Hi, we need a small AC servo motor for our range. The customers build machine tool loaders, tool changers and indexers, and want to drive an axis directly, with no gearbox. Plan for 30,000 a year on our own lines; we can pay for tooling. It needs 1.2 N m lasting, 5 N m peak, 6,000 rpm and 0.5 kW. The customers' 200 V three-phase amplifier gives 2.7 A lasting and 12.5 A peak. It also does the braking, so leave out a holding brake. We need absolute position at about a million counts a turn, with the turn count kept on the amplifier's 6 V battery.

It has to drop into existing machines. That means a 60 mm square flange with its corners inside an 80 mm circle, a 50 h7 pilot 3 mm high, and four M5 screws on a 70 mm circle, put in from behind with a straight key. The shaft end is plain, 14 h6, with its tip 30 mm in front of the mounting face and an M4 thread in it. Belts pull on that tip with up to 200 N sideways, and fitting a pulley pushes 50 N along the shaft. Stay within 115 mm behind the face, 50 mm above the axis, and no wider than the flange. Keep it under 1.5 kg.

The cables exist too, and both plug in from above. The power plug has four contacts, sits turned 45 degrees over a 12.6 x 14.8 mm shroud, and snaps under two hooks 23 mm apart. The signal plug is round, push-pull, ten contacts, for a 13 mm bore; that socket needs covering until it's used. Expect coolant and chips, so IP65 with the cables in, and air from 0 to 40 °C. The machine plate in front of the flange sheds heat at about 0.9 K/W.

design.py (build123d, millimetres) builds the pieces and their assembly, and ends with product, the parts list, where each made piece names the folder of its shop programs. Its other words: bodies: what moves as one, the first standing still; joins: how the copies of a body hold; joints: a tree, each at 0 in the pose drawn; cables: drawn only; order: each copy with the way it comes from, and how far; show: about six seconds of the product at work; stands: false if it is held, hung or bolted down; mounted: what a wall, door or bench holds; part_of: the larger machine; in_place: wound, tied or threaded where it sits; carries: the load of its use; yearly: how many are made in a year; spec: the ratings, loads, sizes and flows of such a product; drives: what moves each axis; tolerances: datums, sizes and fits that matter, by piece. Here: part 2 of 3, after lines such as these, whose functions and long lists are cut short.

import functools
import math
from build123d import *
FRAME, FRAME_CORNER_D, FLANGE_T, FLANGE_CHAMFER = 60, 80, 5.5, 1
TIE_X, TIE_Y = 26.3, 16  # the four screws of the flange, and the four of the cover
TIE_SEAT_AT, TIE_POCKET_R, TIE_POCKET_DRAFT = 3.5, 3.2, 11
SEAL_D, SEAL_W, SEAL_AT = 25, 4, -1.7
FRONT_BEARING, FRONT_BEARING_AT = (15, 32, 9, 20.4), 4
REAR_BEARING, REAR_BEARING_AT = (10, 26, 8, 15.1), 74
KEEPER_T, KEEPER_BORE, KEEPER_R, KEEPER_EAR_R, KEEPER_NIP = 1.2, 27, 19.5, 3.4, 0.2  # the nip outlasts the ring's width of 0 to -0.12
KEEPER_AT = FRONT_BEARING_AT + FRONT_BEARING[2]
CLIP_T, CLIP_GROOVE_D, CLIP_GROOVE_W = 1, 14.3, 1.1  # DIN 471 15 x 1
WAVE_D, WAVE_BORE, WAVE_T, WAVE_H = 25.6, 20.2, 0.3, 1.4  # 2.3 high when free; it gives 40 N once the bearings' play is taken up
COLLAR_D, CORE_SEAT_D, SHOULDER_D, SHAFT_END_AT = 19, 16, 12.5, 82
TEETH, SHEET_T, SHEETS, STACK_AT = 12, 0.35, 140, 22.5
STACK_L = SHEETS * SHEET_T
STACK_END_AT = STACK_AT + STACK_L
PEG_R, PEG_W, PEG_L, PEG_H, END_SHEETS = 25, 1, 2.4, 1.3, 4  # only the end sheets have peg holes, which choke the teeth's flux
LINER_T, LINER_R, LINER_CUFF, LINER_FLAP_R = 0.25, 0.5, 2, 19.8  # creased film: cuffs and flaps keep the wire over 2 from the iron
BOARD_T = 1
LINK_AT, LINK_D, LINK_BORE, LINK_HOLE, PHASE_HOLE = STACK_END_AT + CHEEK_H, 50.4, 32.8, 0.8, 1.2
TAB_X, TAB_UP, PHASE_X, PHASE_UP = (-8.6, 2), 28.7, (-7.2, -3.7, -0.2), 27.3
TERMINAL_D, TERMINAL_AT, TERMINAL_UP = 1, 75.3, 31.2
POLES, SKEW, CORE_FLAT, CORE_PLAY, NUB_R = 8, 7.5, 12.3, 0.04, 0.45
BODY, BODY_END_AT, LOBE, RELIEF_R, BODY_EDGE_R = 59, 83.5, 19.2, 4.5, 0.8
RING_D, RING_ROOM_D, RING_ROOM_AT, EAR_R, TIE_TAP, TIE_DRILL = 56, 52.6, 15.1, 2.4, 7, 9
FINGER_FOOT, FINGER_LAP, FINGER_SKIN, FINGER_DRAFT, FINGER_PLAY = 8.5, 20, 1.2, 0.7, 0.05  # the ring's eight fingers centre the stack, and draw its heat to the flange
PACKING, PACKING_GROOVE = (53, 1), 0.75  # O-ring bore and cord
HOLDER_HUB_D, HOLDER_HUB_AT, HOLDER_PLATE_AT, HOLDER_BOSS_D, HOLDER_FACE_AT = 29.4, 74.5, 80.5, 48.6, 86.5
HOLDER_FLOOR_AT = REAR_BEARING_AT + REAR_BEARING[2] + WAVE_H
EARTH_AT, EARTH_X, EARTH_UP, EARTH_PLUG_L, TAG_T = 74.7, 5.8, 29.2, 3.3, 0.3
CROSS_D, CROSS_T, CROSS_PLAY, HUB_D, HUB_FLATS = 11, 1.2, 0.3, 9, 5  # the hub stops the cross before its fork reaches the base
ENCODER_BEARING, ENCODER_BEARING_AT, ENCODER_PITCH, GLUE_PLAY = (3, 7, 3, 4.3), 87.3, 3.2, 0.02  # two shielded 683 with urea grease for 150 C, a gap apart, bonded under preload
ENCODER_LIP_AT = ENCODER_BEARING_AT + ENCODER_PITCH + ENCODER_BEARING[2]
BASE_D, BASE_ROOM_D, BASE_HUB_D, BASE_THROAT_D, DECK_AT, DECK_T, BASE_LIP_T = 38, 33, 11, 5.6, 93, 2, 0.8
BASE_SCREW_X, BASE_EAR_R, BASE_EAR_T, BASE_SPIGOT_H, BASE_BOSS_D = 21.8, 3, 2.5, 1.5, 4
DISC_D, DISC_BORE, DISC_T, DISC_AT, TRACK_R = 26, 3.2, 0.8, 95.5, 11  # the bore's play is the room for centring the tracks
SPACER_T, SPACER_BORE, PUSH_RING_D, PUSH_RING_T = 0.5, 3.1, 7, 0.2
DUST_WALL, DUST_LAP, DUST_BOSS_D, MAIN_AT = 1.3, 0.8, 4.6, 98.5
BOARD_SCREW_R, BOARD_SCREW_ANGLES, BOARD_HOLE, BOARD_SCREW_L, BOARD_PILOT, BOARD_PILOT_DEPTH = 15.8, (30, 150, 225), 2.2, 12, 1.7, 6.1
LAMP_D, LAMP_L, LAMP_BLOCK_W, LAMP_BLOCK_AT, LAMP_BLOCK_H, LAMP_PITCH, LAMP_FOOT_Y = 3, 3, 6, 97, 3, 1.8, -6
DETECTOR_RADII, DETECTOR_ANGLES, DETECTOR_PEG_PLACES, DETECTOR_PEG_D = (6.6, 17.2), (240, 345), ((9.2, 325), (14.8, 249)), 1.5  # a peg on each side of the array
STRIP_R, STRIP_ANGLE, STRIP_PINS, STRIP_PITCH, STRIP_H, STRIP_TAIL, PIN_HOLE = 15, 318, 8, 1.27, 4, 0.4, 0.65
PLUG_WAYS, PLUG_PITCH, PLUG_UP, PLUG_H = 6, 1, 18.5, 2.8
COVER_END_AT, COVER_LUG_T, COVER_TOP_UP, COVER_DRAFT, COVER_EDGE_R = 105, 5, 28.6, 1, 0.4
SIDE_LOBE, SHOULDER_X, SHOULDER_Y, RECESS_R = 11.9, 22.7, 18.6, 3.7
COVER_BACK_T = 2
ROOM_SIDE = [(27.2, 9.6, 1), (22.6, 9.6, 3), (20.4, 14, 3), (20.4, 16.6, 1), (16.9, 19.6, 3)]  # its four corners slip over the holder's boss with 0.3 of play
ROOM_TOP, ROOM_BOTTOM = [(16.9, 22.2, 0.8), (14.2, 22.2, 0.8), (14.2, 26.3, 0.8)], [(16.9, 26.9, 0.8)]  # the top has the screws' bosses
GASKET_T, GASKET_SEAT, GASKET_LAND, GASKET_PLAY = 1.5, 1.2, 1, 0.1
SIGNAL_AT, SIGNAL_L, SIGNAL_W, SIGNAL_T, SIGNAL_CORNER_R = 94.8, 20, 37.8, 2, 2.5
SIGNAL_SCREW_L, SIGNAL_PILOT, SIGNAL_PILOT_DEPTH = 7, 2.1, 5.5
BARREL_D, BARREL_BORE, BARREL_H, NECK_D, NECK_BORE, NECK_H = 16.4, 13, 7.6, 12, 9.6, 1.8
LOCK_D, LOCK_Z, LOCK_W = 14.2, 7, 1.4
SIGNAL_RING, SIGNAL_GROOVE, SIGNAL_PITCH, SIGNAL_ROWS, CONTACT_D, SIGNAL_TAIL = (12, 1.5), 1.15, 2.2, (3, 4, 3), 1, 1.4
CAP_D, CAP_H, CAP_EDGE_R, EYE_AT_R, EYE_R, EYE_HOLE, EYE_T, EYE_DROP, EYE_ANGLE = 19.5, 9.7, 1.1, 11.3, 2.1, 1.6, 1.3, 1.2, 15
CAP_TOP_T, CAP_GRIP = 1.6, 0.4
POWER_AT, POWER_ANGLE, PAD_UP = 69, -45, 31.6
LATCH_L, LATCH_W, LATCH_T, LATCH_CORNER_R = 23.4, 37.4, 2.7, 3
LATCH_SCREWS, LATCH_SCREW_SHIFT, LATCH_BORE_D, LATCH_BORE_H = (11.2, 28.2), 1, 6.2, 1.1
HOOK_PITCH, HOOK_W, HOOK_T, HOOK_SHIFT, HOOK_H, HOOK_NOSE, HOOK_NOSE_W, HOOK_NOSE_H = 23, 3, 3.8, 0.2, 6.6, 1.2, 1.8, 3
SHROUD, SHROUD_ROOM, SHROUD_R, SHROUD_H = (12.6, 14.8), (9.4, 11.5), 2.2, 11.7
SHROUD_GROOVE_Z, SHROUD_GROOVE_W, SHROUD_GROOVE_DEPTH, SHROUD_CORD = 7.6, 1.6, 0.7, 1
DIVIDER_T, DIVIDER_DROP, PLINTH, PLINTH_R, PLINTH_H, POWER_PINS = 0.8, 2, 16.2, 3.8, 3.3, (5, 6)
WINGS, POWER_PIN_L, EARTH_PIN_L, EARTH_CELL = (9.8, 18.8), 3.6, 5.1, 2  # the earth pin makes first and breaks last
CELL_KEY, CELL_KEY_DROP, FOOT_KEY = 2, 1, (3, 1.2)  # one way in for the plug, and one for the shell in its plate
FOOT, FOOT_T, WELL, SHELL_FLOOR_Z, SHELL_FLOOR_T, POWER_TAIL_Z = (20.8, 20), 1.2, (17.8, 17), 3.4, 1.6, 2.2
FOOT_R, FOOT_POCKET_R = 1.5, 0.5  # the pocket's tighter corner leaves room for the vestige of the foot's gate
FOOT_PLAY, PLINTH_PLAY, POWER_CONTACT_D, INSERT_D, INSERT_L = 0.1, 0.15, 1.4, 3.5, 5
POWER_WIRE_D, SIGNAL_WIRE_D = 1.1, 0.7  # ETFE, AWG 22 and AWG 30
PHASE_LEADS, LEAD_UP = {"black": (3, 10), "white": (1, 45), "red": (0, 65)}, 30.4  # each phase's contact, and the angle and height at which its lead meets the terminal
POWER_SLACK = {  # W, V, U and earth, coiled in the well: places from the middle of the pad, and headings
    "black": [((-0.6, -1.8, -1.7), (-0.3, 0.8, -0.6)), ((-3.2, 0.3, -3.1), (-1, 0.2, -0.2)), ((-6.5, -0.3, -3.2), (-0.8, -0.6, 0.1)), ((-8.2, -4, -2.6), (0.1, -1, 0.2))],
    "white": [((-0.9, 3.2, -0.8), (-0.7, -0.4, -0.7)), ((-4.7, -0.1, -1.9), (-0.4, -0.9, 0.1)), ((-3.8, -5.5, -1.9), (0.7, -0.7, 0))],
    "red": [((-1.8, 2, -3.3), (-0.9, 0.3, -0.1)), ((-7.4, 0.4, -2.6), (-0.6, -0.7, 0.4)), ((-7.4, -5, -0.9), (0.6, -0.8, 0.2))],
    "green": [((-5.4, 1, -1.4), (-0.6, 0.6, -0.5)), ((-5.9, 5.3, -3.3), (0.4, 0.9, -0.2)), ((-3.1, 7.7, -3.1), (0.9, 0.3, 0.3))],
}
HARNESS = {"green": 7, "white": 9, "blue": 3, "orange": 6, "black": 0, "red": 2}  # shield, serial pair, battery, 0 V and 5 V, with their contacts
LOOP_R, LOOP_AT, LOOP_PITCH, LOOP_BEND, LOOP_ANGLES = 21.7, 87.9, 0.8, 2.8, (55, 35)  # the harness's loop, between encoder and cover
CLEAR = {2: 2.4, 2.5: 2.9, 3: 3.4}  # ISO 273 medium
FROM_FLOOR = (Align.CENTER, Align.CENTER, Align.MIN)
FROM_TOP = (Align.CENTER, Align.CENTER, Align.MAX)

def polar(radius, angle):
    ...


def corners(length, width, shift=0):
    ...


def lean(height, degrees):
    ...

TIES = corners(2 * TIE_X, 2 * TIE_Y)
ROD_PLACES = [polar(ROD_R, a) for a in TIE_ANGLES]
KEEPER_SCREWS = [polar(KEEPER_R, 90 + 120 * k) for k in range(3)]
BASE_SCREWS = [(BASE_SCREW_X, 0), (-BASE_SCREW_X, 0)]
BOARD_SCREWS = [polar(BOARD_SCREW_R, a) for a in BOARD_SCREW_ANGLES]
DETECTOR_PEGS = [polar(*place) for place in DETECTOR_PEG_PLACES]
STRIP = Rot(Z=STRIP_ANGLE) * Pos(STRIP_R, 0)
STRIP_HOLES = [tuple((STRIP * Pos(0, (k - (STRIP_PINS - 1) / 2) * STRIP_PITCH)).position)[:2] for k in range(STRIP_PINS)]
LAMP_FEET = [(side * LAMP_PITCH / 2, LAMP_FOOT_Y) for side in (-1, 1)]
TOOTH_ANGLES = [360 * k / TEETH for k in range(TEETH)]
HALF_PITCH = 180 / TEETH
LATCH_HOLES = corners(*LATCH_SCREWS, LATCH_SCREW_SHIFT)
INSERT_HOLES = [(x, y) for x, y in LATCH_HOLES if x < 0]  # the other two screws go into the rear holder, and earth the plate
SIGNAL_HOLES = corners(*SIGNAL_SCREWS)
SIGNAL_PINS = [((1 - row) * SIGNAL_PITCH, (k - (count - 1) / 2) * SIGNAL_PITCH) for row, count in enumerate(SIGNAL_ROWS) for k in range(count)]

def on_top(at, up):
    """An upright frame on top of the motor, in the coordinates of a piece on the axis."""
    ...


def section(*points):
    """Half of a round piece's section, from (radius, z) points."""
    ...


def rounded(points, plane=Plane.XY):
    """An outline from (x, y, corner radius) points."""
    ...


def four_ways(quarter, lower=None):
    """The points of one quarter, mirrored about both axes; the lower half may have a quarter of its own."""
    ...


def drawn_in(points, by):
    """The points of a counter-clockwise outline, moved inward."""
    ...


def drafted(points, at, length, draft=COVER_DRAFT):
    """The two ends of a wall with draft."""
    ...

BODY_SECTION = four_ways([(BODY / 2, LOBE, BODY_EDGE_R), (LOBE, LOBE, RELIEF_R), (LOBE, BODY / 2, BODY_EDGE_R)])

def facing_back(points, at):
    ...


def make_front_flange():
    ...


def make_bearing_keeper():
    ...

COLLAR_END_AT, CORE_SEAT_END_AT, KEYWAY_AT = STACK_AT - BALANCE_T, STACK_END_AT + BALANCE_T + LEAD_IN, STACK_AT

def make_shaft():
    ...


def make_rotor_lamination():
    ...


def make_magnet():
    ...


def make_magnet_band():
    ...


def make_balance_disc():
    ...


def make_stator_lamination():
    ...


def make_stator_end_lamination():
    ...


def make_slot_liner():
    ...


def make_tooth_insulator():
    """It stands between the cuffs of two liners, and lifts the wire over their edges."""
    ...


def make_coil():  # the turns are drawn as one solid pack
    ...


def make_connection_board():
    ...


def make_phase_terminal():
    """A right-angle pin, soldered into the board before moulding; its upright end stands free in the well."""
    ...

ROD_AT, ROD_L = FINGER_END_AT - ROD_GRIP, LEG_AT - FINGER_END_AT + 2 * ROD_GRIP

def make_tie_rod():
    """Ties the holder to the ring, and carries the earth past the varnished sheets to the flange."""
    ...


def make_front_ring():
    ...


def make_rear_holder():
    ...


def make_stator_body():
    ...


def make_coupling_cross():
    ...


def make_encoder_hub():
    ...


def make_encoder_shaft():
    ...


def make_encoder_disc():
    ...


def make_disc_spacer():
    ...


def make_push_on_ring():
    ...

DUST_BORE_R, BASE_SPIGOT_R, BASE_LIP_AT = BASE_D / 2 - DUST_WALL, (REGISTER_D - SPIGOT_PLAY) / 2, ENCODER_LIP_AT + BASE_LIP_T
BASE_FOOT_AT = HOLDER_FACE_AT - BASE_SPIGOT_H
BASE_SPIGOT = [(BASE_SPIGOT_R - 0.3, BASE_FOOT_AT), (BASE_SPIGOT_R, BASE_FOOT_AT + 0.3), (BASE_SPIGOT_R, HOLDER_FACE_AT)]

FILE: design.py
@functools.cache
def encoder_base_blank(stock=0):
    """A cup of filled plastic, which keeps the motor's heat from the boards."""
    with BuildPart() as blank:
        room, hub, under = BASE_ROOM_D / 2, BASE_HUB_D / 2, DECK_AT - DECK_T
        spigot = [(BASE_SPIGOT_R + stock, BASE_FOOT_AT), (BASE_SPIGOT_R + 1.1 * stock, HOLDER_FACE_AT - stock)] if stock else BASE_SPIGOT
        revolve(rounded([(0, ENCODER_BEARING_AT, 0), (hub - 0.1, ENCODER_BEARING_AT, 0), (hub, under, 0.8), (room - 0.15, under, 0.8), (room, BASE_FOOT_AT, 0), *[(r, z, 0) for r, z in spigot],
                         (BASE_D / 2, HOLDER_FACE_AT - stock, 0), (BASE_D / 2 - 0.2, DECK_AT - DUST_LAP - 0.1, 0), (DUST_BORE_R - 0.05, DECK_AT - DUST_LAP - 0.1, 0), (DUST_BORE_R - 0.15, DECK_AT, 0),
                         (hub, DECK_AT, 0), (hub - 0.2, BASE_LIP_AT, 0), (0, BASE_LIP_AT, 0)], Plane.XZ), Axis.Z)
        with BuildSketch(Plane.XY.offset(HOLDER_FACE_AT)) as ears:
            with Locations(*[(math.copysign(BASE_SCREW_X - 1.5, x), y) for x, y in BASE_SCREWS]):
                SlotCenterToCenter(3, 2 * BASE_EAR_R)
            Circle(BASE_SPIGOT_R, mode=Mode.SUBTRACT)
        extrude(amount=BASE_EAR_T, taper=3)
        if stock:
            extrude(ears.sketch, amount=-stock)
        with BuildSketch(Plane.XY.offset(under)):  # bosses for the board's screws
            with Locations(*BOARD_SCREWS):
                Circle(BASE_BOSS_D / 2)
        extrude(amount=DECK_AT - BOARD_PILOT_DEPTH - 1.2 - under, taper=1)
        with Locations(*facing_back(BOARD_SCREWS, DECK_AT)):
            Cone(BOARD_PILOT / 2 - 0.05, BOARD_PILOT / 2 + 0.02, BOARD_PILOT_DEPTH, align=FROM_TOP, mode=Mode.SUBTRACT)
        with Locations(*facing_back(BASE_SCREWS, HOLDER_FACE_AT + BASE_EAR_T)):
            Cone(CLEAR[2.5] / 2, CLEAR[2.5] / 2 + 0.05, BASE_EAR_T + stock, align=FROM_TOP, mode=Mode.SUBTRACT)
        with Locations(*facing_back(DETECTOR_PEGS, DECK_AT)):
            Cone(DETECTOR_PEG_D / 2, DETECTOR_PEG_D / 2 - 0.1, BOARD_T - 0.1, align=FROM_FLOOR)
        with BuildSketch(Plane.XY.offset(DECK_AT)):  # relief under the pin strip's solder joints
            with Locations(STRIP):
                SlotCenterToCenter((STRIP_PINS - 1) * STRIP_PITCH, 2.2, rotation=90)
        extrude(amount=-2 * STRIP_TAIL, taper=10, mode=Mode.SUBTRACT)
    return blank.part


BASE_SEAT_R = (ENCODER_BEARING[1] + GLUE_PLAY) / 2
BASE_SEAT = [(BASE_SEAT_R + 0.3, ENCODER_BEARING_AT), (BASE_SEAT_R, ENCODER_BEARING_AT + 0.3), (BASE_SEAT_R, ENCODER_LIP_AT), (BASE_THROAT_D / 2, ENCODER_LIP_AT)]


def make_encoder_base():
    with BuildPart() as base:
        add(encoder_base_blank())
        revolve(section((0, ENCODER_BEARING_AT), *BASE_SEAT, (BASE_THROAT_D / 2, BASE_LIP_AT), (0, BASE_LIP_AT)), Axis.Z, mode=Mode.SUBTRACT)
    return base.part


def lamp_block_outline(at, grow=0):
    with BuildSketch(Plane.XY.offset(at)) as outline:
        with Locations((0, -BASE_D / 2)):
            SlotCenterToCenter(2 * (BASE_D / 2 - TRACK_R), LAMP_BLOCK_W + 2 * grow, rotation=90)
        Circle(BASE_D / 2 + grow, mode=Mode.INTERSECT)
    return outline.sketch


def make_dust_ring():
    with BuildPart() as ring:
        outside, rim = BASE_D / 2, DECK_AT - DUST_LAP
        revolve(section((DUST_BORE_R, rim), (outside - 0.1, rim), (outside, MAIN_AT), (DUST_BORE_R - 0.1, MAIN_AT)), Axis.Z)
        with BuildSketch(Plane.XY.offset(MAIN_AT)):
            with Locations(*BOARD_SCREWS):
                Circle(DUST_BOSS_D / 2)
        extrude(amount=DECK_AT - MAIN_AT, taper=1)
        extrude(lamp_block_outline(MAIN_AT), amount=LAMP_BLOCK_AT - MAIN_AT, taper=1)  # holds the light source behind the disc
        extrude(lamp_block_outline(MAIN_AT), amount=LAMP_BLOCK_AT + LAMP_BLOCK_H - MAIN_AT, taper=1)
        with BuildSketch(Plane.XY.offset(LAMP_BLOCK_AT)):  # foot that holds the detector board down
            with Locations((0, 1 - DUST_BORE_R)):
                Rectangle(1.6, 3)
        extrude(amount=DECK_AT + BOARD_T - LAMP_BLOCK_AT, taper=1)
        with Locations(*facing_back(BOARD_SCREWS, DECK_AT)):
            Cone(CLEAR[2] / 2, CLEAR[2] / 2 - 0.06, MAIN_AT - DECK_AT, align=FROM_FLOOR, mode=Mode.SUBTRACT)
        with Locations((0, -TRACK_R, LAMP_BLOCK_AT)):
            Cylinder(LAMP_D / 2 + 0.05, LAMP_BLOCK_H, align=FROM_FLOOR, mode=Mode.SUBTRACT)
    return ring.part


def detector_outline():
    (inner, outer), (start, end) = DETECTOR_RADII, DETECTOR_ANGLES
    with BuildSketch() as outline:
        with BuildLine():
            CenterArc((0, 0), outer, start, end - start)
            CenterArc((0, 0), inner, start, end - start)
            Line(polar(inner, start), polar(outer, start))
            Line(polar(inner, end), polar(outer, end))
        make_face()
    return outline.sketch


def make_detector_board():
    with BuildPart() as board:
        extrude(detector_outline(), amount=BOARD_T, dir=(0, 0, 1))
        with Locations(*DETECTOR_PEGS):
            Hole(DETECTOR_PEG_D / 2 + 0.05)
        with Locations(*STRIP_HOLES):
            Hole(PIN_HOLE / 2)
    return board.part


def main_outline():
    notch = lamp_block_outline(0, 0.2)
    with BuildSketch() as outline:
        Circle(BASE_D / 2)
        add(notch, mode=Mode.SUBTRACT)
    return outline.sketch


def make_main_board():
    with BuildPart() as board:
        extrude(main_outline(), amount=BOARD_T)
        with Locations(*BOARD_SCREWS):
            Hole(BOARD_HOLE / 2)
        with Locations(*STRIP_HOLES, *LAMP_FEET):
            Hole(PIN_HOLE / 2)
    return board.part


def make_pin_strip():
    gap = MAIN_AT - DECK_AT - BOARD_T
    with BuildPart() as strip:
        with Locations((0, 0, BOARD_T)):
            Box(2.1, STRIP_PINS * STRIP_PITCH, STRIP_H, align=FROM_FLOOR)
        with Locations((0, 0, -STRIP_TAIL)), GridLocations(0, STRIP_PITCH, 1, STRIP_PINS):
            Box(0.4, 0.4, STRIP_TAIL + gap + 2 * BOARD_T + 0.8, align=FROM_FLOOR)
    return strip.part


def make_light_source():
    """Origin: the flange's seat. The lens looks along -Z; the leads are formed to reach the main board."""
    reach, drop = TRACK_R + LAMP_FOOT_Y, LAMP_BLOCK_AT + LAMP_BLOCK_H - MAIN_AT
    with BuildPart() as lamp:
        revolve(rounded([(0, -LAMP_L, 0), (LAMP_D / 2, -LAMP_L, 1), (LAMP_D / 2, 0, 0), (LAMP_D / 2 + 0.4, 0, 0), (LAMP_D / 2 + 0.4, 0.6, 0), (0, 0.6, 0)], Plane.XZ), Axis.Z)
        lead = [(-0.2, 0.5, 0), (-0.2, 1.6, 0.7), (reach + 0.2, 1.6, 0.7), (reach + 0.2, -drop - 0.3, 0), (reach - 0.2, -drop - 0.3, 0), (reach - 0.2, 1.2, 0.3), (0.2, 1.2, 0.3), (0.2, 0.5, 0)]
        for x, _ in LAMP_FEET:
            extrude(rounded(lead, Plane.YZ.offset(x)), amount=0.2, both=True)
    return lamp.part


def make_harness_plug():
    """A plug of the SH pattern in its side-entry header; the wires leave along +Y from the origin."""
    # the header is soldered and the plug pulls out of it; the two are drawn as one
    with BuildPart() as plug:
        Box(PLUG_WAYS * PLUG_PITCH + 2, 4.3, PLUG_H + 0.1, align=(Align.CENTER, Align.MAX, Align.MIN))
        with Locations((0, 0, 0.3)):
            Box(PLUG_WAYS * PLUG_PITCH + 1, 1.5, PLUG_H - 0.3, align=(Align.CENTER, Align.MIN, Align.MIN))
    return plug.part


# ---------------------------------------------------------------- cover and signal socket

COVER_QUARTER = [(BODY / 2, SIDE_LOBE, 1.4), (SHOULDER_X, SIDE_LOBE, RECESS_R), (SHOULDER_X, SHOULDER_Y, 2.2), (LOBE, SHOULDER_Y + 2.7, RELIEF_R), (LOBE, BODY / 2, BODY_EDGE_R)]


def gasket_outline(at, inset):
    side, lobe, top = BODY / 2 - inset, LOBE - inset, COVER_TOP_UP - inset
    points = four_ways([(side, lobe, 0), (lobe, lobe, RELIEF_R + inset), (lobe, side, 0.5)])
    lobed = rounded([(x, min(y, top), r) for x, y, r in points])
    with BuildSketch(Plane.XY.offset(at)) as outline:
        add(lobed)
        with Locations(*[(math.copysign(TIE_X + 2, x), math.copysign(TIE_Y + 2, y)) for x, y in TIES]):
            RectangleRounded(2 * (EAR_R + 1.2 + inset), 2 * (EAR_R + 1.2 + inset), EAR_R, mode=Mode.SUBTRACT)
    return outline.sketch


@functools.cache
def cover_room():
    with BuildPart() as room:
        loft(drafted(four_ways(ROOM_SIDE + ROOM_TOP, ROOM_SIDE + ROOM_BOTTOM), BODY_END_AT, COVER_END_AT - COVER_BACK_T - BODY_END_AT), ruled=True)
        extrude(gasket_outline(BODY_END_AT, GASKET_LAND), amount=GASKET_SEAT, dir=(0, 0, 1))
    return room.part


@functools.cache
def cover_ports():
    """The socket's hole with its O-ring seat, and the pilots of its screws."""
    with BuildPart() as ports:
        with Locations(on_top(SIGNAL_AT, COVER_TOP_UP).location):
            Cone(NECK_D / 2 + 0.05, NECK_D / 2 + 0.15, 3.5, align=FROM_TOP)
            Cylinder(SIGNAL_RING[0] / 2 + 1.35 * SIGNAL_RING[1], SIGNAL_GROOVE, align=FROM_TOP)
            with Locations(*SIGNAL_HOLES):
                Cone(SIGNAL_PILOT / 2 - 0.05, SIGNAL_PILOT / 2, SIGNAL_PILOT_DEPTH, align=FROM_TOP)
    return ports.part


def make_encoder_cover():
    with BuildPart() as cover:
        loft(drafted(four_ways(COVER_QUARTER), BODY_END_AT, COVER_END_AT - BODY_END_AT), ruled=True)
        fillet(cover.edges().group_by(Axis.Z)[-1], COVER_EDGE_R)
        loft(drafted(BODY_SECTION, BODY_END_AT, COVER_LUG_T), ruled=True)
        split(bisect_by=on_top(0, COVER_TOP_UP), keep=Keep.BOTTOM)
        add(cover_room(), mode=Mode.SUBTRACT)
        add(cover_ports(), mode=Mode.SUBTRACT)
        with Locations(*facing_back(TIES, BODY_END_AT)):
            Cone(CLEAR[3] / 2, CLEAR[3] / 2 + 0.06, COVER_LUG_T, align=FROM_FLOOR, mode=Mode.SUBTRACT)
    return cover.part


def make_cover_gasket():
    with BuildPart() as gasket:
        extrude(gasket_outline(0, GASKET_LAND + GASKET_PLAY), amount=GASKET_T, dir=(0, 0, 1))
        Cylinder(HOLDER_BOSS_D / 2 + 0.5, GASKET_T, align=FROM_FLOOR, mode=Mode.SUBTRACT)
    return gasket.part


def signal_socket_moulding():
    with BuildPart() as socket:
        with BuildSketch():
            RectangleRounded(SIGNAL_L, SIGNAL_W, SIGNAL_CORNER_R)
        extrude(amount=SIGNAL_T, taper=2)
        top = SIGNAL_T + BARREL_H  # barrel, neck and key
        revolve(section((BARREL_BORE / 2 - 0.1, SIGNAL_T), (BARREL_D / 2, SIGNAL_T), (BARREL_D / 2 - 0.08, top - 0.4), (BARREL_D / 2 - 0.4, top), (BARREL_BORE / 2 + 0.3, top), (BARREL_BORE / 2, top - 0.5)), Axis.Z)
        revolve(section((NECK_BORE / 2, 0), (NECK_D / 2, 0), (NECK_D / 2 - 0.1, -NECK_H), (NECK_BORE / 2 + 0.1, -NECK_H)), Axis.Z)
        with BuildSketch(Plane.XY.offset(SIGNAL_T)):
            with Locations((BARREL_BORE / 2 - 0.2, 0)):
                Rectangle(1.6, 1.4)
        extrude(amount=LOCK_Z - SIGNAL_T - 0.1, taper=1)
        with Locations(*SIGNAL_HOLES):
            Hole(CLEAR[2.5] / 2)
        with Locations(*SIGNAL_PINS):
            add(make_signal_contact(), mode=Mode.SUBTRACT)
    return socket.part


def make_signal_socket():
    moulding = signal_socket_moulding()
    with BuildPart() as socket:
        add(moulding)
        with Locations((0, 0, LOCK_Z)):  # push-pull lock
            Cylinder(LOCK_D / 2, LOCK_W, align=FROM_FLOOR, mode=Mode.SUBTRACT)
    return socket.part


def make_dust_cap():
    parting = CAP_H - EYE_DROP - EYE_T
    with BuildPart() as cap:
        grip, roof = (BARREL_D - CAP_GRIP) / 2, CAP_H - CAP_TOP_T
        revolve(rounded([(grip + 0.4, 0, 0), (CAP_D / 2 - 0.1, 0, 0), (CAP_D / 2, parting, 0), (CAP_D / 2 - 0.05, CAP_H, CAP_EDGE_R), (0, CAP_H, 0), (0, roof, 0),
                         (grip - 0.08, roof, 0.4), (grip, 0.4, 0)], Plane.XZ), Axis.Z)
        with BuildSketch(Plane.XY.offset(parting)):  # tether eye
            with BuildLine():
                flank = math.degrees(math.acos((CAP_D / 2 - 0.3 - EYE_R) / EYE_AT_R))
                nose = CenterArc((EYE_AT_R, 0), EYE_R, -flank, 2 * flank)
                Polyline(nose @ 1, polar(CAP_D / 2 - 0.3, flank), polar(CAP_D / 2 - 0.3, -flank), nose @ 0)
            make_face()
            Circle(grip + 0.5, mode=Mode.SUBTRACT)
            with Locations((EYE_AT_R, 0)):
                Circle(EYE_HOLE / 2, mode=Mode.SUBTRACT)
        extrude(amount=EYE_T, dir=(0, 0, 1))
    return cap.part


def make_contact(body_d, body_l, pin_d, pin_l, tail_l):
    """A pin contact, moulded in at its waist; its solder cup ends at z = -tail_l."""
    body, pin = body_d / 2, pin_d / 2
    waist = [(body, 0.3 * body_l, 0), (pin, 0.4 * body_l, 0), (pin, 0.6 * body_l, 0), (body, 0.7 * body_l, 0)]
    with BuildPart() as contact:
        revolve(rounded([(0, -tail_l, 0), (body, -tail_l, 0), *waist, (body, body_l, 0), (pin, body_l, 0), (pin, body_l + pin_l, pin_d / 3), (0, body_l + pin_l, 0)], Plane.XZ), Axis.Z)
    return contact.part


@functools.cache
def make_signal_contact():
    return make_contact(CONTACT_D, SIGNAL_T, 0.6, 3.8, SIGNAL_TAIL)


@functools.cache
def make_power_contact():
    return make_contact(POWER_CONTACT_D, SHELL_FLOOR_T, 1, POWER_PIN_L, SHELL_FLOOR_Z - POWER_TAIL_Z)


@functools.cache
def make_earth_contact():
    return make_contact(POWER_CONTACT_D, SHELL_FLOOR_T, 1, EARTH_PIN_L, SHELL_FLOOR_Z - POWER_TAIL_Z)


# ---------------------------------------------------------------- power socket


def foot_corners(radius):
    """The plate's pocket for the shell's foot: square to the motor, with a key on one side."""
    x, y, left, right = FOOT[0] / 2, FOOT[1] / 2, LATCH_SCREW_SHIFT - FOOT_KEY[0] / 2, LATCH_SCREW_SHIFT + FOOT_KEY[0] / 2
    return [(x, -y, radius), (x, y, radius), (right, y, 0.3), (right, y + FOOT_KEY[1], 0.6), (left, y + FOOT_KEY[1], 0.6), (left, y, 0.3), (-x, y, radius), (-x, -y, radius)]


def plinth_corners():
    """Square to the shroud, with two wings that lie square to the motor."""
    reach, x, y = PLINTH / math.sqrt(2), WINGS[0] / 2, WINGS[1] / 2
    half = [(reach, 0, PLINTH_R), (x, reach - x, 1), (x, y, 1), (-x, y, 1), (-x, reach - x, 1)]
    return half + [(-x, -y, r) for x, y, r in half]


def make_power_shell():
    """Built square to its shroud; the foot lies square to the motor."""
    with BuildPart() as shell:
        for outline, height in ((drawn_in(foot_corners(FOOT_R), FOOT_PLAY), FOOT_T), (plinth_corners(), PLINTH_H)):
            loft([Rot(Z=-POWER_ANGLE) * end for end in drafted(outline, 0, height, 2)], ruled=True)
        fillet(shell.edges().group_by(Axis.Z)[-1], 0.4)
        with BuildSketch():
            RectangleRounded(SHROUD[0] + 0.2, SHROUD[1] + 0.2, SHROUD_R + 0.1)
        extrude(amount=SHROUD_H, taper=0.8)
        chamfer(shell.edges().group_by(Axis.Z)[-1], 0.5)
        with BuildSketch(Plane.XY.offset(SHROUD_GROOVE_Z)):  # groove for the plug's seal
            Rectangle(PLINTH, PLINTH)
            RectangleRounded(*[size - 2 * SHROUD_GROOVE_DEPTH for size in SHROUD], SHROUD_R - SHROUD_GROOVE_DEPTH, mode=Mode.SUBTRACT)
        extrude(amount=SHROUD_GROOVE_W / 2, both=True, mode=Mode.SUBTRACT)
        with BuildSketch(Plane.XY.offset(SHROUD_H)):
            RectangleRounded(*SHROUD_ROOM, 0.6)
        extrude(amount=-DIVIDER_DROP, taper=0.6, mode=Mode.SUBTRACT)
        cell = [(size - DIVIDER_T) / 2 - lean(DIVIDER_DROP, 0.6) for size in SHROUD_ROOM]
        with BuildSketch(Plane.XY.offset(SHROUD_H - DIVIDER_DROP)):
            with GridLocations(cell[0] + DIVIDER_T, cell[1] + DIVIDER_T, 2, 2):
                RectangleRounded(*cell, 0.6)
        extrude(amount=SHELL_FLOOR_Z + SHELL_FLOOR_T + DIVIDER_DROP - SHROUD_H, taper=0.6, mode=Mode.SUBTRACT)
        x, y, floor = -SHROUD_ROOM[0] / 2 - 0.2, -SHROUD_ROOM[1] / 2 - 0.2, SHELL_FLOOR_Z + SHELL_FLOOR_T
        key = rounded([(x, y, 0), (x + CELL_KEY + 0.5, y, 0), (x, y + CELL_KEY + 0.5, 0)], Plane.XY.offset(floor))  # fills the earth cell's corner
        extrude(key, amount=SHROUD_H - CELL_KEY_DROP - floor, taper=0.6)
        with BuildSketch():  # room for the solder cups
            RectangleRounded(SHROUD[0] - 2.2, SHROUD[1] - 2.2, 1.5)
        extrude(amount=SHELL_FLOOR_Z, taper=2, mode=Mode.SUBTRACT)
        with Locations(*facing_back(corners(*POWER_PINS), SHELL_FLOOR_Z)):
            add(make_power_contact(), mode=Mode.SUBTRACT)
    return shell.part


def make_shroud_seal():
    with BuildPart() as seal:
        with BuildLine() as path:
            grow = SHROUD_CORD - 2 * SHROUD_GROOVE_DEPTH
            FilletPolyline(*corners(SHROUD[0] + grow, SHROUD[1] + grow), radius=SHROUD_R + grow / 2, close=True)
        with BuildSketch(Plane(origin=path.wire() @ 0, z_dir=path.wire() % 0)):
            Circle(SHROUD_CORD / 2)
        sweep(path=path.wire())
    return seal.part


def make_power_gasket():
    with BuildPart() as gasket:
        with BuildSketch():
            RectangleRounded(*[size - 2 * GASKET_PLAY for size in FOOT], FOOT_R)
            RectangleRounded(*WELL, 0.5, mode=Mode.SUBTRACT)
        extrude(amount=GASKET_T)
    return gasket.part


HOOK_IN, HOOK_TOP = (HOOK_PITCH - HOOK_W) / 2, LATCH_T + HOOK_H
NOSE_Y = HOOK_SHIFT + (HOOK_T - HOOK_NOSE_W) / 2 - 0.1


@functools.cache
def hook_windows():
    """The room of the die's two blades, which rise through the plate and form the underside of the hooks' noses."""
    with BuildPart() as windows:
        with BuildSketch():
            with Locations(*[Rot(Z=POWER_ANGLE) * Pos(side * (HOOK_IN - 1), NOSE_Y) for side in (1, -1)]):
                Rectangle(HOOK_NOSE + 1.8, HOOK_NOSE_W + 1)
        extrude(amount=HOOK_TOP - HOOK_NOSE_H, taper=3)
    return windows.part


def make_latch_plate():
    windows = hook_windows()
    with BuildPart() as plate:
        with BuildSketch():
            RectangleRounded(LATCH_L, LATCH_W, LATCH_CORNER_R)
        extrude(amount=LATCH_T, taper=2)
        chamfer(plate.edges().group_by(Axis.Z)[-1], 0.25)
        turned = Plane.XY.rotated((0, 0, POWER_ANGLE))
        with BuildSketch(turned.offset(LATCH_T)):
            with Locations((HOOK_PITCH / 2, HOOK_SHIFT), (-HOOK_PITCH / 2, HOOK_SHIFT)):
                Rectangle(HOOK_W, HOOK_T)
        extrude(amount=HOOK_H, taper=1.2)
        fillet(plate.edges().group_by(Axis.Z)[-1], 0.6)
        catch, tip = HOOK_TOP - HOOK_NOSE_H, HOOK_IN - HOOK_NOSE
        nose = [(HOOK_IN + 0.7, catch), (tip, catch), (tip + 0.03, catch + 0.9), (HOOK_IN + 0.2, HOOK_TOP - 0.6), (HOOK_IN + 0.7, HOOK_TOP - 0.6)]  # faces the shroud, with a lead-in
        for side in (1, -1):
            extrude(rounded([(side * x, z, 0) for x, z in nose], Plane(origin=turned.y_dir * NOSE_Y, x_dir=turned.x_dir, z_dir=-turned.y_dir)), amount=HOOK_NOSE_W / 2, both=True)
        loft(drafted(foot_corners(FOOT_POCKET_R), 0, FOOT_T, 2), ruled=True, mode=Mode.SUBTRACT)
        loft(drafted(drawn_in(plinth_corners(), -PLINTH_PLAY), 0, LATCH_T, 2), ruled=True, mode=Mode.SUBTRACT)
        add(windows, mode=Mode.SUBTRACT)
        with Locations(*facing_back(LATCH_HOLES, LATCH_T)):
            Cone(LATCH_BORE_D / 2 - 0.1, LATCH_BORE_D / 2, LATCH_BORE_H, align=FROM_TOP, mode=Mode.SUBTRACT)
            Cone(CLEAR[2.5] / 2, CLEAR[2.5] / 2 + 0.1, LATCH_T, align=FROM_TOP, mode=Mode.SUBTRACT)
    return plate.part


TAG_BEND, TAG_TAIL, TAG_ANGLE = 2.6, 2.4, 180  # the tail points away from the phases


def make_earth_tag():
    tip = polar(TAG_TAIL, 45)
    with BuildPart() as tag:
        Cylinder(TAG_BEND - 0.2, TAG_T, align=FROM_FLOOR)
        tail = [(0, 0, 0), (TAG_BEND, 0, 0.6), (TAG_BEND + tip[0], tip[1], 0), (TAG_BEND + tip[0] - 0.2, tip[1] + 0.2, 0), (TAG_BEND - 0.12, TAG_T, 0.3), (0, TAG_T, 0)]
        extrude(rounded(tail, Plane.XZ), amount=1, both=True)
        Hole(1.35)
    return tag.part

# ---------------------------------------------------------------- standard parts


def raceway(size, play):
    _, _, width, inner = size
    r, depth = inner / 2 + play, width / 30
    return [(r, 0.35 * width + play), (r - depth, 0.4 * width + play), (r - depth, 0.6 * width - play), (r, 0.65 * width - play)]


def make_bearing_inner(size):
    bore, _, width, inner = size
    with BuildPart() as ring:
        revolve(section((bore / 2, 0), (inner / 2, 0), *raceway(size, 0), (inner / 2, width), (bore / 2, width)), Axis.Z)
    return ring.part


def make_bearing_outer(size):  # drawn in one with its balls and seals
    _, outside, width, inner = size
    rim = outside / 2 - (outside - inner) / 4
    with BuildPart() as ring:
        revolve(section((inner / 2 + 0.02, 0.3), (rim, 0.3), (rim, 0), (outside / 2, 0), (outside / 2, width), (rim, width), (rim, width - 0.3), (inner / 2 + 0.02, width - 0.3), *raceway(size, 0.02)[::-1]), Axis.Z)
    return ring.part


def make_oil_seal():
    """The air side lies on z = 0; both lips are drawn as they sit on the shaft."""
    r, big = FRONT_BEARING[0] / 2, SEAL_D / 2
    with BuildPart() as seal:
        revolve(section((big - 0.3, 0), (big, 0.4), (big, SEAL_W), (big - 1.1, SEAL_W), (big - 1.1, 1.3), (r + 1.7, 1.3), (r + 1.5, 2.2), (r + 1.9, 2.6), (r + 1.9, 3.4), (r + 0.8, 3.7),
                        (r, 2.9), (r + 0.7, 1.2), (r, 0.3), (r, 0), (r + 0.9, 0.2), (r + 1.3, 0.6), (r + 1.7, 0.6), (r + 1.8, 0), (big - 1.6, 0), (big - 1.5, 0.3), (big - 1.1, 0.3), (big - 1, 0)), Axis.Z)
    return seal.part


def make_circlip():
    inner, lug, back, gap, wide = CLIP_GROOVE_D / 2, 3.6, 2.2, 3.3, 3.4
    across = (gap + wide) / 2
    with BuildPart() as clip:
        with BuildSketch():
            with Locations((0, 0.2 * back)):
                Circle(inner + 0.8 * back)
            with Locations((-across, -0.6 * inner), (across, -0.6 * inner)):
                Rectangle(wide, inner + lug, align=(Align.CENTER, Align.MAX))
            Circle(inner + lug, mode=Mode.INTERSECT)
            Circle(inner, mode=Mode.SUBTRACT)
            Rectangle(gap, inner + 2 * lug, align=(Align.CENTER, Align.MAX), mode=Mode.SUBTRACT)
            with Locations((-across, -8.4), (across, -8.4)):
                Circle(0.85, mode=Mode.SUBTRACT)
        extrude(amount=CLIP_T)
    return clip.part


def make_wave_washer():
    wave, turns = (WAVE_H - WAVE_T) / 2, range(0, 360, 10)
    rims = [Edge.make_spline([(*polar(d / 2, a), wave + wave * math.cos(math.radians(3 * a))) for a in turns], periodic=True) for d in (WAVE_BORE, WAVE_D)]
    with BuildPart() as washer:
        extrude(Face.make_surface_from_curves(*rims), amount=WAVE_T, dir=(0, 0, 1))
    return washer.part


def make_o_ring(bore, cord):
    with BuildPart() as ring:
        Torus((bore + cord) / 2, cord / 2)
    return ring.part


def make_cap_screw(d, length):
    """ISO 4762."""
    head, key = {2.5: (4.5, 2), 3: (5.5, 2.5)}[d]
    with BuildPart() as screw:
        revolve(section((0, -length), (0.38 * d, -length), (d / 2, 0.12 * d - length), (d / 2, 0), (head / 2, 0), (head / 2, 0.9 * d), (head / 2 - 0.09 * d, d), (0, d)), Axis.Z)
        with BuildSketch(Plane.XY.offset(d)):
            RegularPolygon(key / 2, 6, major_radius=False)
        extrude(amount=-0.55 * d, mode=Mode.SUBTRACT)
    return screw.part


def make_pan_screw(d, length, head, high):
    """Pan head with a cross recess."""
    with BuildPart() as screw:
        revolve(rounded([(0, -length, 0), (0.38 * d, -length, 0), (d / 2, 0.12 * d - length, 0), (d / 2, 0, 0), (head / 2, 0, 0), (head / 2, high, 0.55 * high), (0, high, 0)], Plane.XZ), Axis.Z)
        for plane in (Plane.XZ, Plane.YZ):
            extrude(rounded([(-0.3 * head, high, 0), (-0.08 * head, 0.2 * high, 0), (0.08 * head, 0.2 * high, 0), (0.3 * head, high, 0)], plane), amount=0.06 * head, both=True, mode=Mode.SUBTRACT)
    return screw.part


def make_button_screw(d, length, head, high, key):
    """ISO 7380."""
    with BuildPart() as screw:
        revolve(section((0, -length), (0.38 * d, -length), (d / 2, 0.12 * d - length), (d / 2, 0), (head / 2, 0), (head / 2, 0.15 * high), (0.46 * head, 0.4 * high), (0.2 * head, high), (0, high)), Axis.Z)
        with BuildSketch(Plane.XY.offset(high)):
            RegularPolygon(key / 2, 6, major_radius=False)
        extrude(amount=-0.6 * high, mode=Mode.SUBTRACT)
    return screw.part


def make_insert():
    with BuildPart() as insert:
        Cylinder(INSERT_D / 2, INSERT_L, align=FROM_TOP)
        Hole(2.5 / 2)
    return insert.part


# ---------------------------------------------------------------- places

AXIS_Z = FRAME / 2
AXIS = Plane(origin=(0, 0, AXIS_Z), x_dir=(0, 1, 0), z_dir=(1, 0, 0)).location
OVER = Rot(Y=180)
POWER = Pos(POWER_AT, 0, AXIS_Z + PAD_UP)
SHELL = POWER * Rot(Z=POWER_ANGLE)
SIGNAL = Pos(SIGNAL_AT, 0, AXIS_Z + COVER_TOP_UP)
EARTH = Pos(EARTH_AT, EARTH_X, AXIS_Z + EARTH_UP)
ROW = SHEETS // 2
POWER_CONTACTS = [SHELL * Pos(x, y, SHELL_FLOOR_Z) for x, y in corners(*POWER_PINS)]
TAG = EARTH * Rot(Z=TAG_ANGLE)


def along(at, x=0, y=0, turn=0):
    return AXIS * Pos(x, y, at) * Rot(Z=turn)


if __name__ == "__main__":
    stator_sheet, rotor_sheet, liner, insulator, coil = make_stator_lamination(), make_rotor_lamination(), make_slot_liner(), make_tooth_insulator(), make_coil()
    end_sheet, tie_rod, magnet, balance_disc, insert = make_stator_end_lamination(), make_tie_rod(), make_magnet(), make_balance_disc(), make_insert()
    encoder_inner, encoder_outer = make_bearing_inner(ENCODER_BEARING), make_bearing_outer(ENCODER_BEARING)
    flange_screw, cover_screw, base_screw = make_cap_screw(3, 8), make_cap_screw(3, 10), make_cap_screw(2.5, 6)
    board_screw, latch_screw, signal_screw = make_pan_screw(2, BOARD_SCREW_L, 4, 1.6), make_pan_screw(2.5, 6, 4.5, 1.7), make_pan_screw(2.5, SIGNAL_SCREW_L, 5, 2)
    keeper_screw, terminal, power_contact, signal_contact = make_button_screw(2.5, 6, 4.7, 1.4, 1.5), make_phase_terminal(), make_power_contact(), make_signal_contact()
    assembly = Compound(children=[
        AXIS * make_stator_body(),  # Stator body-1
        AXIS * make_front_flange(),  # Front flange-1
        AXIS * make_front_ring(),  # Front ring-1
        AXIS * make_rear_holder(),  # Rear holder-1
        *[along(ROD_AT, x, y) * tie_rod for x, y in ROD_PLACES],  # Tie rod
        *[along(STACK_AT + k * SHEET_T) * stator_sheet for k in range(END_SHEETS, SHEETS - END_SHEETS)],  # Stator lamination
        *[along(at + k * SHEET_T) * end_sheet for at in (STACK_AT, STACK_END_AT - END_SHEETS * SHEET_T) for k in range(END_SHEETS)],  # Stator end lamination
        *[along(STACK_AT - LINER_CUFF, turn=a + HALF_PITCH) * liner for a in TOOTH_ANGLES],  # Slot liner
        *[along(STACK_AT, turn=a) * Rot(X=180) * insulator for a in TOOTH_ANGLES],  # Tooth insulator
        *[along(STACK_END_AT, turn=a) * insulator for a in TOOTH_ANGLES],  # Tooth insulator
        *[along(STACK_AT, turn=a) * coil for a in TOOTH_ANGLES],  # Stator coil
        along(LINK_AT) * make_connection_board(),  # Connection board-1
        *[along(0, x) * terminal for x in PHASE_X],  # Phase terminal
        *[POWER * Pos(x, y) * insert for x, y in INSERT_HOLES],  # Insert
        AXIS * make_shaft(),  # Shaft-1
        *[along(STACK_AT + k * SHEET_T) * rotor_sheet for k in range(ROW)],  # Rotor lamination
        *[along(STACK_AT + (k + 1) * SHEET_T) * OVER * rotor_sheet for k in range(ROW, SHEETS)],  # Rotor lamination
        *[along(STACK_AT + row * STACK_L / 2, turn=360 * k / POLES + (0.5 - row) * SKEW) * Pos(CORE_FLAT, 0) * magnet for row in (0, 1) for k in range(POLES)],  # Magnet
        along(STACK_AT) * make_magnet_band(),  # Magnet band-1
        *[along(at) * balance_disc for at in (COLLAR_END_AT, STACK_END_AT)],  # Balance disc
        along(FRONT_BEARING_AT) * make_bearing_inner(FRONT_BEARING),  # Front bearing inner ring-1
        along(FRONT_BEARING_AT) * make_bearing_outer(FRONT_BEARING),  # Front bearing outer ring-1
        along(REAR_BEARING_AT) * make_bearing_inner(REAR_BEARING),  # Rear bearing inner ring-1
        along(REAR_BEARING_AT) * make_bearing_outer(REAR_BEARING),  # Rear bearing outer ring-1
        along(FRONT_BEARING_AT - CLIP_T) * make_circlip(),  # Circlip-1
        along(HOLDER_FLOOR_AT - WAVE_H) * make_wave_washer(),  # Wave washer-1
        along(KEEPER_AT) * make_bearing_keeper(),  # Bearing keeper-1
        *[along(KEEPER_AT + KEEPER_T, x, y) * keeper_screw for x, y in KEEPER_SCREWS],  # Keeper screw, thread lock
        along(SEAL_AT) * make_oil_seal(),  # Oil seal-1
        along(FLANGE_T + PACKING_GROOVE / 2) * make_o_ring(*PACKING),  # Flange O-ring-1
        *[along(TIE_SEAT_AT, x, y) * OVER * flange_screw for x, y in TIES],  # Flange screw, thread lock
        along(SHAFT_END_AT + CROSS_PLAY) * make_coupling_cross(),  # Coupling cross-1
        AXIS * make_encoder_base(),  # Encoder base-1
        *[along(HOLDER_FACE_AT + BASE_EAR_T, x, y) * base_screw for x, y in BASE_SCREWS],  # Encoder screw, thread lock
        *[along(ENCODER_BEARING_AT + k * ENCODER_PITCH) * encoder_inner for k in (0, 1)],  # Encoder bearing inner ring
        *[along(ENCODER_BEARING_AT + k * ENCODER_PITCH) * encoder_outer for k in (0, 1)],  # Encoder bearing outer ring
        AXIS * make_encoder_shaft(),  # Encoder shaft-1
        AXIS * make_encoder_hub(),  # Encoder hub-1
        along(DISC_AT) * make_encoder_disc(),  # Encoder disc-1
        along(DISC_AT + DISC_T) * make_disc_spacer(),  # Disc spacer-1
        along(DISC_AT + DISC_T + SPACER_T) * make_push_on_ring(),  # Push-on ring-1
        along(DECK_AT) * make_detector_board(),  # Detector board-1
        along(DECK_AT) * STRIP * make_pin_strip(),  # Pin strip-1
        AXIS * make_dust_ring(),  # Dust ring-1
        along(MAIN_AT) * make_main_board(),  # Main board-1
        along(LAMP_BLOCK_AT + LAMP_BLOCK_H, 0, -TRACK_R) * make_light_source(),  # Light source-1
        along(MAIN_AT + BOARD_T, 0, PLUG_UP - 1.5) * make_harness_plug(),  # Harness plug-1
        *[along(MAIN_AT + BOARD_T, x, y) * board_screw for x, y in BOARD_SCREWS],  # Board screw
        along(BODY_END_AT - (GASKET_T - GASKET_SEAT) / 2) * make_cover_gasket(),  # Cover gasket-1
        AXIS * make_encoder_cover(),  # Encoder cover-1
        *[along(BODY_END_AT + COVER_LUG_T, x, y) * cover_screw for x, y in TIES],  # Cover screw, thread lock
        SIGNAL * Pos(Z=-SIGNAL_GROOVE / 2) * make_o_ring(*SIGNAL_RING),  # Signal O-ring-1
        SIGNAL * make_signal_socket(),  # Signal socket-1
        *[SIGNAL * Pos(x, y) * signal_contact for x, y in SIGNAL_PINS],  # Signal contact
        *[SIGNAL * Pos(x, y, SIGNAL_T) * signal_screw for x, y in SIGNAL_HOLES],  # Signal plate screw
        SIGNAL * Pos(Z=SIGNAL_T) * Rot(Z=EYE_ANGLE) * make_dust_cap(),  # Dust cap-1
        TAG * make_earth_tag(),  # Earth tag-1
        EARTH * Pos(Z=TAG_T) * make_pan_screw(2.5, 3, 4.5, 1.7),  # Earth screw-1
        POWER * Pos(Z=-(GASKET_T + GASKET_SEAT) / 2) * make_power_gasket(),  # Power gasket-1
        SHELL * make_power_shell(),  # Power shell-1
        SHELL * Pos(Z=SHROUD_GROOVE_Z) * make_shroud_seal(),  # Shroud seal-1
        *[place * power_contact for k, place in enumerate(POWER_CONTACTS) if k != EARTH_CELL],  # Power contact
        POWER_CONTACTS[EARTH_CELL] * make_earth_contact(),  # Earth contact-1
        POWER * make_latch_plate(),  # Latch plate-1
        *[POWER * Pos(x, y, LATCH_T - LATCH_BORE_H) * latch_screw for x, y in LATCH_HOLES],  # Latch plate screw, thread lock
    ])


def copies(piece, count, first=1):
    return [f"{piece}-{k}" for k in range(first, first + count)]


def one_by_one(names, way, travel):
    return [{"put": [name], "from": way, "travel": travel} for name in names]


def point(place, x=0, y=0, z=0):
    return [round(v, 2) for v in (place * Pos(x, y, z)).position]


def wire(d, colour, *points):
    return {"d": d, "finish": f"{colour} plastic", "through": [["stator", at, [round(v, 2) for v in way]] for at, way in points]}


def power_lead(colour, cell, *end):
    return wire(POWER_WIRE_D, colour, (point(POWER_CONTACTS[cell], z=TAIL), DOWN), *[(point(POWER, *at), way) for at, way in POWER_SLACK[colour]], end)


def phase_lead(colour, x):
    cell, angle = PHASE_LEADS[colour]
    back, aside = polar(TERMINAL_D / 2, angle)
    return power_lead(colour, cell, point(AXIS, x - aside, LEAD_UP, TERMINAL_AT - back), (*polar(1, angle), 0))


def signal_wire(k, colour):
    """From its contact down the encoder's side, round the loop, and back up into the plug."""
    out, back, (top, foot), across = LOOP_AT + k * LOOP_PITCH, PLUG_AT - k * LOOP_PITCH, LOOP_ANGLES, ((PLUG_WAYS - 1) / 2 - k) * PLUG_PITCH
    beside = lambda angle, at, way: (point(AXIS, *polar(LOOP_R, angle), at), (0, *polar(way, angle + 90)))
    bend = LOOP_BEND + k * LOOP_PITCH / 2
    turn = point(AXIS, *polar(LOOP_R, foot - math.degrees((back - out) / 2 / LOOP_R)), (out + back) / 2)
    return wire(SIGNAL_WIRE_D, colour, (point(SIGNAL, *SIGNAL_PINS[HARNESS[colour]], -SIGNAL_TAIL), DOWN), beside(top, out, -1), beside(foot, out, -1), (turn, REAR),
                beside(foot, back, 1), (point(AXIS, across + bend, PLUG_UP + bend, (back + PLUG_AT) / 2), (0.1 * k, -1, 0)), (point(AXIS, across, PLUG_UP, PLUG_AT), DOWN))


def made(folder, material, finish, **more):
    return {"folder": folder, "material": material, "finish": finish, **more}


def bought(name, material, finish, grams, **more):
    return {"bought": name, "material": material, "finish": finish, "grams": grams, **more}


def thread(d, pitch, length, male=True):
    return [{"male": male, "d": d, "pitch": pitch, "from": [0, 0, 0], "to": [0, 0, -length]}]


FRONT, REAR, ABOVE, DOWN = [-1, 0, 0], [1, 0, 0], [0, 0, 1], [0, 0, -1]
PEGGED_SHEETS = copies("Stator end lamination", 2 * END_SHEETS)
STATOR_SHEETS = [*PEGGED_SHEETS[:END_SHEETS], *copies("Stator lamination", SHEETS - 2 * END_SHEETS), *PEGGED_SHEETS[END_SHEETS:]]
ROTOR_SHEETS, MAGNETS, RODS = copies("Rotor lamination", SHEETS), copies("Magnet", 2 * POLES), copies("Tie rod", len(TIES))
LINERS, INSULATORS, COILS = copies("Slot liner", TEETH), copies("Tooth insulator", 2 * TEETH), copies("Stator coil", TEETH)
TERMINALS, INSERTS, PINS = copies("Phase terminal", len(PHASE_X)), copies("Insert", len(INSERT_HOLES)), [*copies("Power contact", len(PHASE_X)), "Earth contact-1"]
TAIL = POWER_TAIL_Z - SHELL_FLOOR_Z
TAG_TIP, PLUG_AT = polar(TAG_TAIL, 45), MAIN_AT + BOARD_T + PLUG_H / 2

product = {
    "name": "AC servo motor, 60 mm frame, 1.2 N m, with absolute encoder",
    "yearly": 30000,
    "pieces": {
        "Stator body": made("stator_body", "bakelite", "#1b1b1d plastic"),
        "Front flange": made("front_flange", "aluminium A380", "aluminium"),
        "Front ring": made("front_ring", "aluminium A380", "aluminium"),
        "Rear holder": made("rear_holder", "aluminium A380", "aluminium"),
        "Stator lamination": made("stator_lamination", "electrical steel M270-35A", "steel"),
        "Stator end lamination": made("stator_end_lamination", "electrical steel M270-35A", "steel"),
        "Tie rod": made("tie_rod", "cold-heading steel C10C", "zinc steel"),
        "Slot liner": made("slot_liner", "PPSU", "white plastic"),
        "Tooth insulator": made("tooth_insulator", "PPS-GF40", "#d9d2bd plastic"),
        "Stator coil": bought("enamelled copper wire 0.5 mm, class H, 44 turns wound on the tooth", "copper", "copper", 9.5),  # the wire is bought, and the maker winds it
        "Connection board": made("connection_board", "FR4", "green plastic"),
        "Phase terminal": bought("right-angle solder terminal pin 1 mm, 250 V 8 A, tin plated", "brass", "tin", 0.05),
        "Insert": {"bought": "INSERT M2.5x5"},
        "Shaft": made("shaft", "steel C45", "steel"),
        "Rotor lamination": made("rotor_lamination", "electrical steel M270-35A", "steel"),
        "Magnet": bought("arc magnet NdFeB N42UH 9.2 x 3.1 x 24.5, nickel plated", "neodymium", "nickel", 4.5),
        "Magnet band": bought("aramid roving in epoxy, wound on 0.2 thick", "aramid", "#c9a52c plastic", 1.3, flexible=True),  # flexible only until it has cured
        "Balance disc": made("balance_disc", "brass C260", "brass"),
        "Front bearing inner ring": {"bought": "BEARING 6002"},  # clearance C3
        "Front bearing outer ring": {"bought": "BEARING 6002"},
        "Rear bearing inner ring": {"bought": "BEARING 6000"},  # clearance C3
        "Rear bearing outer ring": {"bought": "BEARING 6000"},
        "Circlip": bought("shaft circlip DIN 471 15 x 1, groove 14.3 x 1.1", "spring steel", "blackened spring steel", 0.72, flexible=True),
        "Wave washer": bought("wave spring washer for bearing 6000, 25.6 x 20.2 x 0.3, 2.3 high when free, 40 N", "spring steel", "bright steel", 0.46, flexible=True),
        "Bearing keeper": made("bearing_keeper", "stainless spring steel 301", "stainless steel"),
        "Keeper screw, thread lock": {"bought": "ISO7380 M2.5x6"},
        "Oil seal": bought("rotary shaft seal 15 x 25 x 4, type AS, FKM", "rubber FKM", "black rubber", 2.6),
        "Flange O-ring": {"bought": "ORING 53x1"},
        "Flange screw, thread lock": {"bought": "ISO4762 M3x8", "finish": "blackened steel"},
        "Coupling cross": made("coupling_cross", "PPSU", "white plastic", flexible=True),  # a bearing grade, filled with PTFE
        "Encoder base": made("encoder_base", "PPS-GF40", "black plastic"),
        "Encoder screw, thread lock": {"bought": "ISO4762 M2.5x6"},
        "Encoder bearing inner ring": {"bought": "BEARING 683"},
        "Encoder bearing outer ring": {"bought": "BEARING 683"},
        "Encoder shaft": made("encoder_shaft", "stainless steel 303", "stainless steel"),
        "Encoder hub": made("encoder_hub", "brass C360", "brass"),
        "Encoder disc": bought("glass code disc 26 x 3.2 x 0.8, three chrome nonius tracks, 256 periods", "glass", "clear", 1.05),
        "Disc spacer": made("disc_spacer", "stainless steel 304", "stainless steel"),
        "Push-on ring": bought("push-on retaining ring for a 3 mm shaft, 7 x 0.2", "spring steel", "blackened spring steel", 0.05, flexible=True),
        "Detector board": made("detector_board", "FR4", "green plastic"),
        "Pin strip": bought("board-to-board connector: pin header 1x8, 1.27 mm pitch, 4 high", "brass", "black plastic", 0.2),  # brass pins in a plastic body
        "Dust ring": made("dust_ring", "PBT-GF30", "black plastic"),
        "Main board": made("main_board", "FR4", "green plastic"),
        "Light source": bought("infrared LED 850 nm 20 mA, 3 mm, with collimating lens, rated 100 C", "plastic", "clear", 0.06),
        "Harness plug": bought("wire-to-board connector, SH pattern, 6 ways, 1 mm pitch, keyed plug in side-entry header, rated 105 C", "plastic", "white plastic", 0.2),
        "Board screw": bought("thread-forming pan head screw for plastics 2 x 12", "steel", "zinc steel", 0.35, threads=thread(2, -0.9, BOARD_SCREW_L)),
        "Cover gasket": made("cover_gasket", "rubber FKM", "black rubber"),
        "Encoder cover": made("encoder_cover", "PBT-GF30", "#d2302f plastic"),
        "Cover screw, thread lock": {"bought": "ISO4762 M3x10", "finish": "blackened steel"},
        "Signal O-ring": {"bought": "ORING 12x1.5"},
        "Signal socket": made("signal_socket", "PBT-GF30", "#232325 plastic"),
        "Signal contact": bought("pin contact 0.6 mm, 3 A, gold plated, with solder cup", "brass", "gold", 0.03),
        "Signal plate screw": bought("thread-forming pan head screw for plastics 2.5 x 7", "steel", "blackened steel", 0.45, threads=thread(2.5, -1.1, SIGNAL_SCREW_L)),
        "Dust cap": made("dust_cap", "TPE", "#262628 plastic"),
        "Earth tag": bought("tinned shakeproof earth lug for M2.5, 4.8 across, with a short raised tail", "brass", "tin", 0.05),
        "Earth screw": bought("pan head screw JIS B 1111 M2.5 x 3", "steel", "zinc steel", 0.3, threads=thread(2.5, 0.45, 3)),
        "Power gasket": made("power_gasket", "rubber FKM", "black rubber"),
        "Power shell": made("power_shell", "PBT-GF30 V0", "#232325 plastic"),
        "Shroud seal": bought("O-ring 14 x 1 NBR, stretched round the shroud", "rubber NBR", "black rubber", 0.05),
        "Power contact": bought("pin contact 1 mm, 250 V 5 A, 15 A peak, tin plated, with solder cup", "brass", "tin", 0.07),
        "Earth contact": bought("long pin contact 1 mm, 250 V 5 A, 15 A peak, tin plated, with solder cup", "brass", "tin", 0.08),
        "Latch plate": made("latch_plate", "zinc", "nickel"),
        "Latch plate screw, thread lock": bought("pan head screw JIS B 1111 M2.5 x 6", "steel", "zinc steel", 0.4, threads=thread(2.5, 0.45, 6)),
    },
    "bodies": {
        "stator": ["Stator body-1"],
        "rotor": ["Shaft-1", *ROTOR_SHEETS, *MAGNETS, "Magnet band-1", *copies("Balance disc", 2), "Front bearing inner ring-1", "Rear bearing inner ring-1", "Circlip-1",
                  "Coupling cross-1", "Encoder hub-1", "Encoder shaft-1", *copies("Encoder bearing inner ring", 2), "Encoder disc-1", "Disc spacer-1", "Push-on ring-1"],
    },
    "joins": [
        *[[a, b, "glue"] for stack in (STATOR_SHEETS, ROTOR_SHEETS) for a, b in zip(stack, stack[1:])],  # bonding varnish on the strip
        *[["Stator body-1", name, "overmould"] for name in [*STATOR_SHEETS, *LINERS, *INSULATORS, *COILS, *RODS, *TERMINALS, *INSERTS, "Connection board-1", "Front ring-1", "Rear holder-1"]],
        *[["Front ring-1", name, "glue"] for name in STATOR_SHEETS[:int(FINGER_LAP / SHEET_T) - 2]],  # a heat-conducting epoxy in the fingers
        *[[name, end, "press"] for name in RODS for end in ("Front ring-1", "Rear holder-1")],
        *[[name, "Connection board-1", "solder"] for name in [*COILS, *TERMINALS]],
        *[[name, "Shaft-1", "press"] for name in ("Front bearing inner ring-1", "Rear bearing inner ring-1")],
        *[[name, "Shaft-1", "glue"] for name in [*copies("Balance disc", 2), *ROTOR_SHEETS]],  # retaining compound; the sheets are keyed too
        ["Rotor lamination-1", "Balance disc-1", "glue"],
        *[[name, f"Balance disc-{1 + k // POLES}", "glue"] for k, name in enumerate(MAGNETS)],  # the bond that counts is the one to all 70 sheets of the row
        *[["Magnet band-1", name, "tie"] for name in MAGNETS],
        ["Oil seal-1", "Front flange-1", "press"],
        *[[name, "Encoder base-1", "glue"] for name in copies("Encoder bearing outer ring", 2)],
        *[[name, "Encoder shaft-1", "glue"] for name in [*copies("Encoder bearing inner ring", 2), "Encoder hub-1", "Encoder disc-1"]],
        ["Push-on ring-1", "Encoder shaft-1", "press"],
        ["Encoder disc-1", "Disc spacer-1", "glue"],
        ["Disc spacer-1", "Push-on ring-1", "glue"],
        ["Detector board-1", "Encoder base-1", "glue"],
        ["Pin strip-1", "Detector board-1", "solder"],
        *[[name, "Main board-1", "solder"] for name in ("Pin strip-1", "Light source-1", "Harness plug-1")],
        *[["Signal socket-1", name, "overmould"] for name in copies("Signal contact", len(SIGNAL_PINS))],
        *[["Power shell-1", name, "overmould"] for name in PINS],
        ["Dust cap-1", "Signal socket-1", "press"],
    ],
    "joints": [{"name": "shaft", "type": "hinge", "on": "stator", "moves": "rotor", "at": point(AXIS, z=FRONT_BEARING_AT), "axis": REAR}],
    "drives": [{"joint": "shaft", "by": ["Stator coil-1", "Magnet-1"], "rated": 1.2, "peak": 5, "speed": 36000, "brake": False}],
    # Supply, all from the amplifier, which also holds the fuses, the contactor and the stop circuit:
    #   200 V three-phase, 2.7 A lasting and 12.5 A peak: power contacts U, V, W, their leads, terminals, connection board, coils in star.
    #   Earth: the long contact, its lead, the tag on the rear holder; on by the tie rods to ring and flange, and by two posts and their screws to the latch plate.
    #   5 V, 0.1 A: signal contacts, harness, main board; its 3.3 V rail feeds the controller, the line driver, the light source and, by the pin strip, the detector.
    #   6 V backup battery, under 1 mA: the same harness; it keeps the turn count. The serial pair and the shield take the other three wires.
    #   Overheating: the controller sends its own temperature with the position, and the amplifier works out the winding's from the current.
    "cables": [
        *[phase_lead(colour, x) for colour, x in zip(PHASE_LEADS, PHASE_X)],
        power_lead("green", EARTH_CELL, point(TAG, TAG_BEND + TAG_TIP[0] - 0.1, 0, TAG_TIP[1] + 0.1), (0.4, -0.8, 0.5)),
        *[signal_wire(k, colour) for k, colour in enumerate(HARNESS)],
    ],
    "order": [
        {"put": STATOR_SHEETS[:1]},
        *one_by_one(STATOR_SHEETS[1:], REAR, 2),
